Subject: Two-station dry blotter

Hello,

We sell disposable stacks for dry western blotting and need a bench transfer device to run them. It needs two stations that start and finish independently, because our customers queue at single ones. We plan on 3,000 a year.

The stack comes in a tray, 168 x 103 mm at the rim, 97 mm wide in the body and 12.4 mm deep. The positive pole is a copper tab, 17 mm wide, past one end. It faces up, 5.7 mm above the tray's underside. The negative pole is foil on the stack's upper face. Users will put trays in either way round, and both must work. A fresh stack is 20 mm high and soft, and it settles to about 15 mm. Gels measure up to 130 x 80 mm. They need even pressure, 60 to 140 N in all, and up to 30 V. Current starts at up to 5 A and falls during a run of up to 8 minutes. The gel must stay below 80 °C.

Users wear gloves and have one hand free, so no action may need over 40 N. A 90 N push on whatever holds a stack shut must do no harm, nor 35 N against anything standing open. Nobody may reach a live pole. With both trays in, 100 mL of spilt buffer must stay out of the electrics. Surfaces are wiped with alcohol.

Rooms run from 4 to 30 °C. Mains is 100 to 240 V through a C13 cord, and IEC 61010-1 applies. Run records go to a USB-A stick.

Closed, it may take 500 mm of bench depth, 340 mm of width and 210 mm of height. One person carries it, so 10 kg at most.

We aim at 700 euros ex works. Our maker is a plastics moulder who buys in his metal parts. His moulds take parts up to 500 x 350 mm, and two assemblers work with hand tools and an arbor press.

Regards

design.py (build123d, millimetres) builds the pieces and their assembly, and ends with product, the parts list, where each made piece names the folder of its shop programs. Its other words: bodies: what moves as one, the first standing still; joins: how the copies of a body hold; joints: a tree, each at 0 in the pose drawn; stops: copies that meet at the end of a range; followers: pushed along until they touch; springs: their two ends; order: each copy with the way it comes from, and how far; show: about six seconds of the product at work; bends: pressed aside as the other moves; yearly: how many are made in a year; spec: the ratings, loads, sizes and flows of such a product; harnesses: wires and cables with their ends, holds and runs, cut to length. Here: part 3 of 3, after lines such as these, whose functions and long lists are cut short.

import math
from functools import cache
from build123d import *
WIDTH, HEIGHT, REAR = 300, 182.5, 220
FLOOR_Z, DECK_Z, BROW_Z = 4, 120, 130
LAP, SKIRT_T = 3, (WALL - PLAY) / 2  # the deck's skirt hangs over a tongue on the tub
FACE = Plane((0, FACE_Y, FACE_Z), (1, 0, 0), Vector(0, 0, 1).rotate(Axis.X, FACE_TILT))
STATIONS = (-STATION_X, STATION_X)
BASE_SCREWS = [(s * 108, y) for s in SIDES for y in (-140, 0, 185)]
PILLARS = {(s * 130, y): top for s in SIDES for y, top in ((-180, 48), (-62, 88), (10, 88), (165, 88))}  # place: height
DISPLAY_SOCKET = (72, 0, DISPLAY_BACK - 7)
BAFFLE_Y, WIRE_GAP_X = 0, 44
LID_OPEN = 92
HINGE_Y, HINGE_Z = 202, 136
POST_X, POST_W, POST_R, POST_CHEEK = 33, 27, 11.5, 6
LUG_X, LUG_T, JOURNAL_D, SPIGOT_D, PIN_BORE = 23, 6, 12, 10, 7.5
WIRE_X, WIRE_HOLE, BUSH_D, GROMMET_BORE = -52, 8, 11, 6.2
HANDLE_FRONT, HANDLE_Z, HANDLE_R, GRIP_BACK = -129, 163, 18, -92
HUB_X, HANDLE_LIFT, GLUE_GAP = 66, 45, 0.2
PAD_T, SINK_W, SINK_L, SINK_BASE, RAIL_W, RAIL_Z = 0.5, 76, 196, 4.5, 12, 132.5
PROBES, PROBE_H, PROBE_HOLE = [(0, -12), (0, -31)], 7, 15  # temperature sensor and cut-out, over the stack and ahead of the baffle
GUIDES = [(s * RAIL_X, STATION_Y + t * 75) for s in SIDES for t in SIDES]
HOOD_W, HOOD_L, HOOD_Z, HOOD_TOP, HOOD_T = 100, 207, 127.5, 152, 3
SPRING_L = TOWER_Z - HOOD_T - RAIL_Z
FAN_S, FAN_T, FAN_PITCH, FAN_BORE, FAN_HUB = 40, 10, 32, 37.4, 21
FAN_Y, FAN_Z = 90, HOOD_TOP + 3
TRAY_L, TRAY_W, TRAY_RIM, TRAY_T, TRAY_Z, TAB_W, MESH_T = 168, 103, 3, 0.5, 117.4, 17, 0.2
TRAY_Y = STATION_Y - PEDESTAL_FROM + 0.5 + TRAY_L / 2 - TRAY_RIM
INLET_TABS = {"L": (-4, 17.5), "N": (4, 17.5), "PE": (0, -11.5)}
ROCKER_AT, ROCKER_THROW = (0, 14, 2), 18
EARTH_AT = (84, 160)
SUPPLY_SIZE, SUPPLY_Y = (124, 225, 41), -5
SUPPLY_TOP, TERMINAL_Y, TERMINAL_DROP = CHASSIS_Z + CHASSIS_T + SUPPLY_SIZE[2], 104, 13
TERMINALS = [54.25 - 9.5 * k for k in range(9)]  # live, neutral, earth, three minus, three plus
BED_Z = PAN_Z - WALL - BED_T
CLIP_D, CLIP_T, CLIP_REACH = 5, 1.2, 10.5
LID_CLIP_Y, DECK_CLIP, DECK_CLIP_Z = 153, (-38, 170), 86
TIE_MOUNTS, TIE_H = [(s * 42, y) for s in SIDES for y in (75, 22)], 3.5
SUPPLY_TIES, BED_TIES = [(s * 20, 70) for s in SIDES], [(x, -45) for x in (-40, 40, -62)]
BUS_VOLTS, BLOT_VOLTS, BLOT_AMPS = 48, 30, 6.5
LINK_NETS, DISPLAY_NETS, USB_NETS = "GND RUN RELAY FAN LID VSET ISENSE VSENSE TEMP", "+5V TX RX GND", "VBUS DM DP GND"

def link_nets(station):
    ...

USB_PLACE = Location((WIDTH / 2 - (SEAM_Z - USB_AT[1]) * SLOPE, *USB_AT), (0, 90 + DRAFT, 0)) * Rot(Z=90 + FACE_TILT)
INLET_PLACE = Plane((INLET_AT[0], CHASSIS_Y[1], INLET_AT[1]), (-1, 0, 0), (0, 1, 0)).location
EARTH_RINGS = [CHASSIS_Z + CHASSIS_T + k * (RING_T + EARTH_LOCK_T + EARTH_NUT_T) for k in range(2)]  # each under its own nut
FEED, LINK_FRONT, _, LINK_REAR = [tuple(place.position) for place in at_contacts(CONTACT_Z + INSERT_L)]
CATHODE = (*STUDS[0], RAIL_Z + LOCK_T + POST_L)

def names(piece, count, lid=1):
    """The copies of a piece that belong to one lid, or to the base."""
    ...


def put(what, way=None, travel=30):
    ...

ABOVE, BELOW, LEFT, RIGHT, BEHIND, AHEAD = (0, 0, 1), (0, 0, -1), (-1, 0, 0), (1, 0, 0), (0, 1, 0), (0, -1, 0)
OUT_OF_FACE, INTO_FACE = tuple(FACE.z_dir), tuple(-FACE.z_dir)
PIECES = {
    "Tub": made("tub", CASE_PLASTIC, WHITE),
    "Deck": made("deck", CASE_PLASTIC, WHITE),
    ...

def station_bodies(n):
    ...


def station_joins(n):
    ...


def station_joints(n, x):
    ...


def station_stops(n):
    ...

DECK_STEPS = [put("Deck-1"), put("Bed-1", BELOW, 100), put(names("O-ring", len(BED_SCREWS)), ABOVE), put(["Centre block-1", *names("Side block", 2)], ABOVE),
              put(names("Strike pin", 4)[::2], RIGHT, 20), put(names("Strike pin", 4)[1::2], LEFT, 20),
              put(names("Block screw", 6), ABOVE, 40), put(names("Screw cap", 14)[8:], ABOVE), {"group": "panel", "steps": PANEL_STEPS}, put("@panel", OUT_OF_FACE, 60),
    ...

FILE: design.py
CHASSIS_STEPS = [put("Chassis-1"), put("Earth stud-1", BELOW), put("Power supply-1", ABOVE, 110), put(names("Supply screw", 4), BELOW), put(names("Tie mount", 2, 5), ABOVE)]
LIDS = list(enumerate(STATIONS, 1))


# Wiring

def end(on, by, place, out, **more):
    return {"on": on, "by": by, "at": list(place), "out": list(out), **more}


def plug(board, ref, **more):
    return {"board": board, "ref": ref, **more}


def tie(number, place, z):
    return {"tie": f"Tie mount-{number}", "at": [*place, z + TIE_H], "along": AHEAD}


def fork(terminal):
    return end("Power supply-1", "fork", (TERMINALS[terminal], SUPPLY_Y + TERMINAL_Y, SUPPLY_TOP - TERMINAL_DROP), BEHIND, row=ABOVE)


def spade(pole):
    return end("Mains inlet-1", "spade 4.8", (INLET_PLACE * Pos(*INLET_TABS[pole], -28)).position, AHEAD)


def ring(on, place, out, size="M3"):
    return end(on, f"ring {size}", place, out, row=ABOVE)


def sleeved(*way):
    return {"via": list(way), "cover": "sleeve"}


def lead(name, after, net, wire, amps, start, finish, *way, holds=None):
    return {"name": name, "after": after, "ends": {"a": start, "b": finish}, "holds": holds or {}, "runs": [sleeved("a", *way, "b")], "wires": [[net, "a.1", "b.1", wire, amps]]}


def station_harnesses(n, x):
    board, clip_r, rings_on = f"Power board-{n}", CLIP_D / 2 + CLIP_T, f"Terminal screw-{4 * n}"
    feed, link_front, _, link_rear = names("Contact insert", 4, n)
    minus, plus = 7 - 2 * n, 10 - 2 * n
    colours = "black brown red orange yellow green blue violet grey".split()

    def here(u, y, z):
        return [x + u, y, z]

    def ties(first):
        return {f"t{k}": tie(4 * n - 3 + first + k, (x + u, y), HOOD_TOP + 2.2) for k, (u, y) in enumerate(TIE_MOUNTS[first:first + 2])}

    return [
        {"name": f"Lid {n}", "after": rings_on,
         "ends": {"board": plug(board, "J2", fitted_in_place=True, after=f"Deck clip screw-{n}"), "anode": ring(feed, here(*FEED), RIGHT),
                  "cathode": ring(f"Cathode terminal-{n}", here(*CATHODE), BEHIND), "fan": end(f"Fan frame-{n}", "lead", here(0, FAN_Y + FAN_S / 2, FAN_Z + FAN_T - 2), BEHIND),
                  **{name: end(f"{piece}-{n}", "lead", here(*place, RAIL_Z + PROBE_H), ABOVE) for name, piece, place in zip(("sensor", "cut-out"), ("Temperature sensor", "Thermal cut-out"), PROBES)}},
         "holds": {"deck": {"by": f"Cable clip-{n + 2}", "at": here(*DECK_CLIP, DECK_CLIP_Z - clip_r), "along": BEHIND, "after": f"Deck clip screw-{n}"},
                   "lid": {"by": f"Cable clip-{n}", "at": here(0, LID_CLIP_Y, FAN_Z + clip_r), "along": AHEAD}, "fork": {"at": here(45, -18, 157), "along": AHEAD}, **ties(2)},
         "runs": [{"via": ["board", 78, here(-33, 144, 50), "deck", 175, here(WIRE_X, HINGE_Y, BED_Z), here(WIRE_X, HINGE_Y, DECK_Z), here(-POST_X - 4, HINGE_Y, HINGE_Z),
                           here(-LUG_X + 4, HINGE_Y, HINGE_Z), here(0, 188, 148), "lid"], "cover": "braid"},
                  ["lid", 48, "fan"], ["lid", 95, here(22, 115, 158), "t0", 65, "cathode"], sleeved("t0", 55, "t1", 41, "fork", 72, here(40, -56, 150), "anode"),
                  *[sleeved("fork", length, here(24, -36, 166), here(*place, HOOD_TOP + 5), name) for name, place, length in zip(("sensor", "cut-out"), PROBES, (90, 80))]],
         "wires": [["ANODE", "board.4", "anode.1", "AWG18 red silicone", BLOT_AMPS], ["GND", "board.3", "cathode.1", "AWG18 black silicone", BLOT_AMPS],
                   ["+12V", "board.7", "fan.1", "AWG26 yellow silicone", 0.1], ["FAN_LOW", "board.8", "fan.2", "AWG26 blue silicone", 0.1],
                   ["TEMP", "board.2", "sensor.1", "AWG28 white PTFE", 0.01], ["GND", "board.6", "sensor.2", "AWG28 black PTFE", 0.01],
                   ["+12V", "board.5", "cut-out.1", "AWG28 orange PTFE", 0.1], ["GUARD", "board.1", "cut-out.2", "AWG28 violet PTFE", 0.1]]},
        lead(f"Contact link {n}", rings_on, "ANODE", "AWG18 red silicone", BLOT_AMPS, ring(link_rear, here(*LINK_REAR), LEFT), ring(link_front, here(*LINK_FRONT), LEFT),
             125, here(-13, 167, 150), here(-14, 140, 155), here(-24, 115, 155), "t0", 55, "t1", 110,
             here(-WIRE_GAP_X, BAFFLE_Y, 156), here(-46, -18, 156), here(-42, -56, 147), holds=ties(0)),
        {"name": f"Power {n}", "after": "Earth nut-2", "ends": {"minus": fork(minus), "plus": fork(plus), "board": plug(board, "J1")},
         "holds": {"t": tie(8 + n, SUPPLY_TIES[n - 1], SUPPLY_TOP + 2.2)},
         "runs": [sleeved("minus", 95, [TERMINALS[minus], 124, 62], "t"), sleeved("plus", 95, [TERMINALS[plus], 124, 60], "t"),
                  sleeved("t", 340, [0.8 * x, 40, 63], [1.35 * x, 40, 30], [1.7 * x, 80, 20], [1.5 * x, 125, 28], "board")],  # a service loop, so that the top can stand beside the tub
         "wires": [["+48V", "plus.1", "board.1", "AWG18 red", 5], ["GND", "minus.1", "board.2", "AWG18 black", 5]]},
        {"name": f"Control {n}", "after": "Board screw-8", "ends": {"logic": plug("Logic board-1", f"J{n + 1}", keyed="by side and label"), "power": plug(board, "J3")},
         "holds": {"t": tie(10 + n, BED_TIES[n - 1], BED_Z - 2 * TIE_H - 1.8)}, "runs": [{"via": ["logic", 115, "t", 105, [x, 5, 66], "power"], "cover": "ties"}],
         "wires": [[a if a == b else f"{a}>{b}", f"logic.{pin}", f"power.{pin}", f"AWG26 {colour}", 0.01]
                   for pin, (a, b, colour) in enumerate(zip(link_nets(n).split(), LINK_NETS.split(), colours), 1)]}]


FOUR_COLOURS = ("red", "white", "green", "black")
BASE_HARNESSES = [
    lead("Live", "Earth nut-2", "L", "AWG16 brown 600 V", 5.3, spade("L"), fork(0), 92, [72, 142, 52]),
    lead("Neutral", "Earth nut-2", "N", "AWG16 blue 600 V", 5.3, spade("N"), fork(1), 94, [64, 142, 46]),
    lead("Earth", "Earth nut-1", "PE", "AWG16 green-yellow 600 V", 0, spade("PE"), ring("Earth stud-1", (*EARTH_AT, EARTH_RINGS[0]), LEFT, "M4"), 70),
    lead("Supply earth", "Earth nut-2", "PE", "AWG16 green-yellow 600 V", 0, ring("Earth stud-1", (*EARTH_AT, EARTH_RINGS[1]), AHEAD, "M4"), fork(2), 85),
    {"name": "Logic power", "after": "Board screw-8", "ends": {"power": plug("Power board-1", "J4", keyed="wired pin to pin, so either end fits"), "logic": plug("Logic board-1", "J1")},
     "holds": {"t": tie(13, BED_TIES[2], BED_Z - 2 * TIE_H - 1.6)}, "runs": [["logic", 95, "t", 105, [-55, 5, 66], "power"]],
     "wires": [["AUX>+48V", "power.1", "logic.1", "AWG22 red", 0.2], ["GND", "power.2", "logic.2", "AWG22 black", 0.2]]},
    {"name": "Display", "after": "Logic screw-4", "runs": [["board", 60, "display"]],
     "ends": {"board": plug("Logic board-1", "J4"), "display": end("Display module-1", "JST PH 4", FACE.from_local_coords(DISPLAY_SOCKET), INTO_FACE, row=list(-FACE.y_dir))},
     "wires": [[net, f"board.{pin}", f"display.{pin}", f"AWG26 {colour}", 0.6] for pin, (net, colour) in enumerate(zip(DISPLAY_NETS.split(), FOUR_COLOURS), 1)]},
    {"name": "USB", "after": "USB socket-1", "runs": [["socket", 340, [95, -120, 40], [112, -70, 25], [85, -45, 30], [72, -85, 45], [55, -108, 64], "board"]],  # with a service loop
     "ends": {"socket": end("USB socket-1", "lead", (USB_PLACE * Pos(Z=-22)).position, LEFT), "board": plug("Logic board-1", "J5")},
     "cables": [{"kind": "4x0.14 screened cable", "d": 3.5, "from": "socket", "to": "board",
                 "cores": [[net, str(pin), str(pin), colour, 0.5] for pin, (net, colour) in enumerate(zip(USB_NETS.split(), FOUR_COLOURS), 1)]}]}]

# Routine work

def act(name, joint, grip, place, by, *curve):
    return {"act": name, "joint": joint, "from": curve[0][0], "to": curve[-1][0], "grip": grip, "at": list(place), "hold": "Tub-1", "by": by, "curve": curve, "source": "worked"}


def station_acts(n, x):
    lid, handle, tray = (f"lid {n}", f"Handle shell-{n}"), (f"handle {n}", f"Handle shell-{n}"), (f"stack {n}", f"Stack tray-{n}", [x, TRAY_Y - TRAY_L / 2, TRAY_Z], [])
    grip = [x, (HANDLE_FRONT + GRIP_BACK) / 2, HEIGHT]
    latch = [[f"Pivot body-{2 * n}", f"Pivot shaft-{2 * n}"], "two bought torque inserts", [f"Handle core-{n}", f"Strike pin-{2 * n - 1}"], "the plate springs' load on the cams"]
    brake = [[f"Torque insert body-{n}", f"Torque insert shaft-{n}"], "bought torque insert"]
    return [act(f"lift handle {n}", *handle, grip, latch, (0, 30), (2, 19), (9, 19), (20, 14), (36, 15), (HANDLE_LIFT, 15)),
            act(f"open lid {n}", *lid, grip, brake, (0, 24), (30, 22), (60, 18), (LID_OPEN, 13)),
            act(f"load tray {n}", *tray, (40, -1.2), (1, -1.2), (0, 0)),
            act(f"close lid {n}", *lid, grip, brake, (LID_OPEN, 16), (60, 11), (30, 7), (0, 5.5)),
            act(f"press handle {n} flush", *handle, grip, latch, (HANDLE_LIFT, 14), (36, 14), (34, 18), (20, 21), (9, 18), (2, 18), (1, 12), (0, 25)),
            act(f"take tray {n} out", *tray, (0, 1.2), (40, 1.2))]


SWITCH_ON = act("switch on", "mains switch", "Switch rocker-1", (INLET_PLACE * Pos(ROCKER_AT) * Pos(7, 0, 4)).position, ["bought switch's own spring"],
                (0, 2), (6, 5), (9, 0), (14, -2), (ROCKER_THROW, 3))

product = {
    "name": "Two-station dry western blot transfer device",
    "yearly": 3000,
    "pieces": PIECES,
    "bodies": {"base": ["Tub-1"], "rocker": ["Switch rocker-1"], **station_bodies(1), **station_bodies(2)},
    "joins": [*station_joins(1), *station_joins(2), *[[foot, "Base plate-1", "glue"] for foot in names("Foot", 4)],
              *[[mount, "Power supply-1", "glue"] for mount in names("Tie mount", 2, 5)], *[[mount, "Bed-1", "glue"] for mount in names("Tie mount", 13)[10:]],
              *[[pin, block, "press"] for pin, block in zip(names("Strike pin", 4), ("Side block-1", "Centre block-1", "Centre block-1", "Side block-2"))],
              *[[cap, block, "press"] for k, block in enumerate(("Side block-1", "Centre block-1", "Side block-2")) for cap in names("Screw cap", 2, 5 + k)],
              ["Earth stud-1", "Chassis-1", "press"],  # self-clinching
              ["Mains inlet-1", "Chassis-1", "snap"], ["USB socket-1", "Tub-1", "snap"], ["Bezel-1", "Deck-1", "snap"],
              ["Fascia-1", "Bezel-1", "glue"], ["Light pipe-1", "Bezel-1", "glue"], ["Display gasket-1", "Bezel-1", "glue"]],
    "joints": [joint for n, x in LIDS for joint in station_joints(n, x)]
              + [{"name": "mains switch", "type": "hinge", "on": "base", "moves": "rocker", "at": (INLET_PLACE * Pos(ROCKER_AT)).position, "axis": ABOVE, "range": [0, ROCKER_THROW]}],
    "stops": station_stops(1) + station_stops(2),
    "followers": [{"joint": f"plate {n}", "between": [f"Cathode plate-{n}", f"Stack pad-{n}"], "toward": -1} for n, _ in LIDS],
    "bends": [[f"Anode contact-{2 * n - 1}", f"Stack anode-{n}"] for n, _ in LIDS],  # the idle rear contact rests on its bare pedestal, 0.3 lower than drawn
    "springs": [{"copy": copy, "from": [f"lid {n}", [x + gx, gy, RAIL_Z + SPRING_L]], "to": [f"plate {n}", [x + gx, gy, RAIL_Z]]}
                for n, x in LIDS for copy, (gx, gy) in zip(names("Plate spring", 4, n), GUIDES)],
    "harnesses": BASE_HARNESSES + [harness for n, x in LIDS for harness in station_harnesses(n, x)],
    "order": [put("Tub-1"), put("Base plate-1", BELOW), put(names("Base plate screw", len(BASE_SCREWS)), BELOW), put(names("Foot", 4), BELOW), {"group": "chassis", "steps": CHASSIS_STEPS}, put("@chassis", ABOVE, 120), put(names("Chassis screw", 4), ABOVE, 120),
              put(["Mains inlet-1", "Switch rocker-1"], BEHIND, 50), *[put(f"Earth {part}-{k}", ABOVE, 110) for k in (1, 2) for part in ("washer", "nut")],
              put("USB socket-1", tuple(Plane(USB_PLACE).z_dir)),
              {"group": "top", "steps": DECK_STEPS}, {"put": ["@top"], "path": [[0, 0, LAP + 0.5], [0, -2, 0], [0, 0, 120]]},
              put(names("Case screw", len(PILLARS)), BELOW, 110), put(names("Rear screw", 4), BEHIND)],
    "spec": {"size": [494, WIDTH, HEIGHT], "volts": 230, "watts": 530, "acts": [SWITCH_ON] + [each for n, x in LIDS for each in station_acts(n, x)],
             "grams": 9700,
             "range_c": [4, 70],  # from a cold room to a stack at the end of its run
             "wetted": ["Deck-1", "Cathode plate-1", "Anode contact-1", "Contact seal-1", "Lid frame-1", "Plate seal-1", "Centre block-1", "Side block-1", "Strike pin-1",
                        "Screw cap-9", "O-ring-1", "Handle core-1"], "meets": ["water", "ethanol"],
             "loads": [{"joint": "handle 1", "newtons": 100}, {"joint": "lid 1", "newtons": 40}]},
    "show": [{"move": {"handle 1": HANDLE_LIFT, "handle 2": HANDLE_LIFT}, "seconds": 0.7}, {"move": {"lid 1": LID_OPEN, "lid 2": LID_OPEN}, "seconds": 1.3},
             {"move": {"stack 2": 40}, "seconds": 0.6}, {"move": {"stack 2": 0}, "seconds": 0.6},
             {"move": {"lid 1": 0, "lid 2": 0}, "seconds": 1.3}, {"move": {"handle 1": 0, "handle 2": 0}, "seconds": 0.7},
             {"light": True, "move": {"fan 1": 1440, "fan 2": 1440}, "seconds": 1, "steady": True}],
}
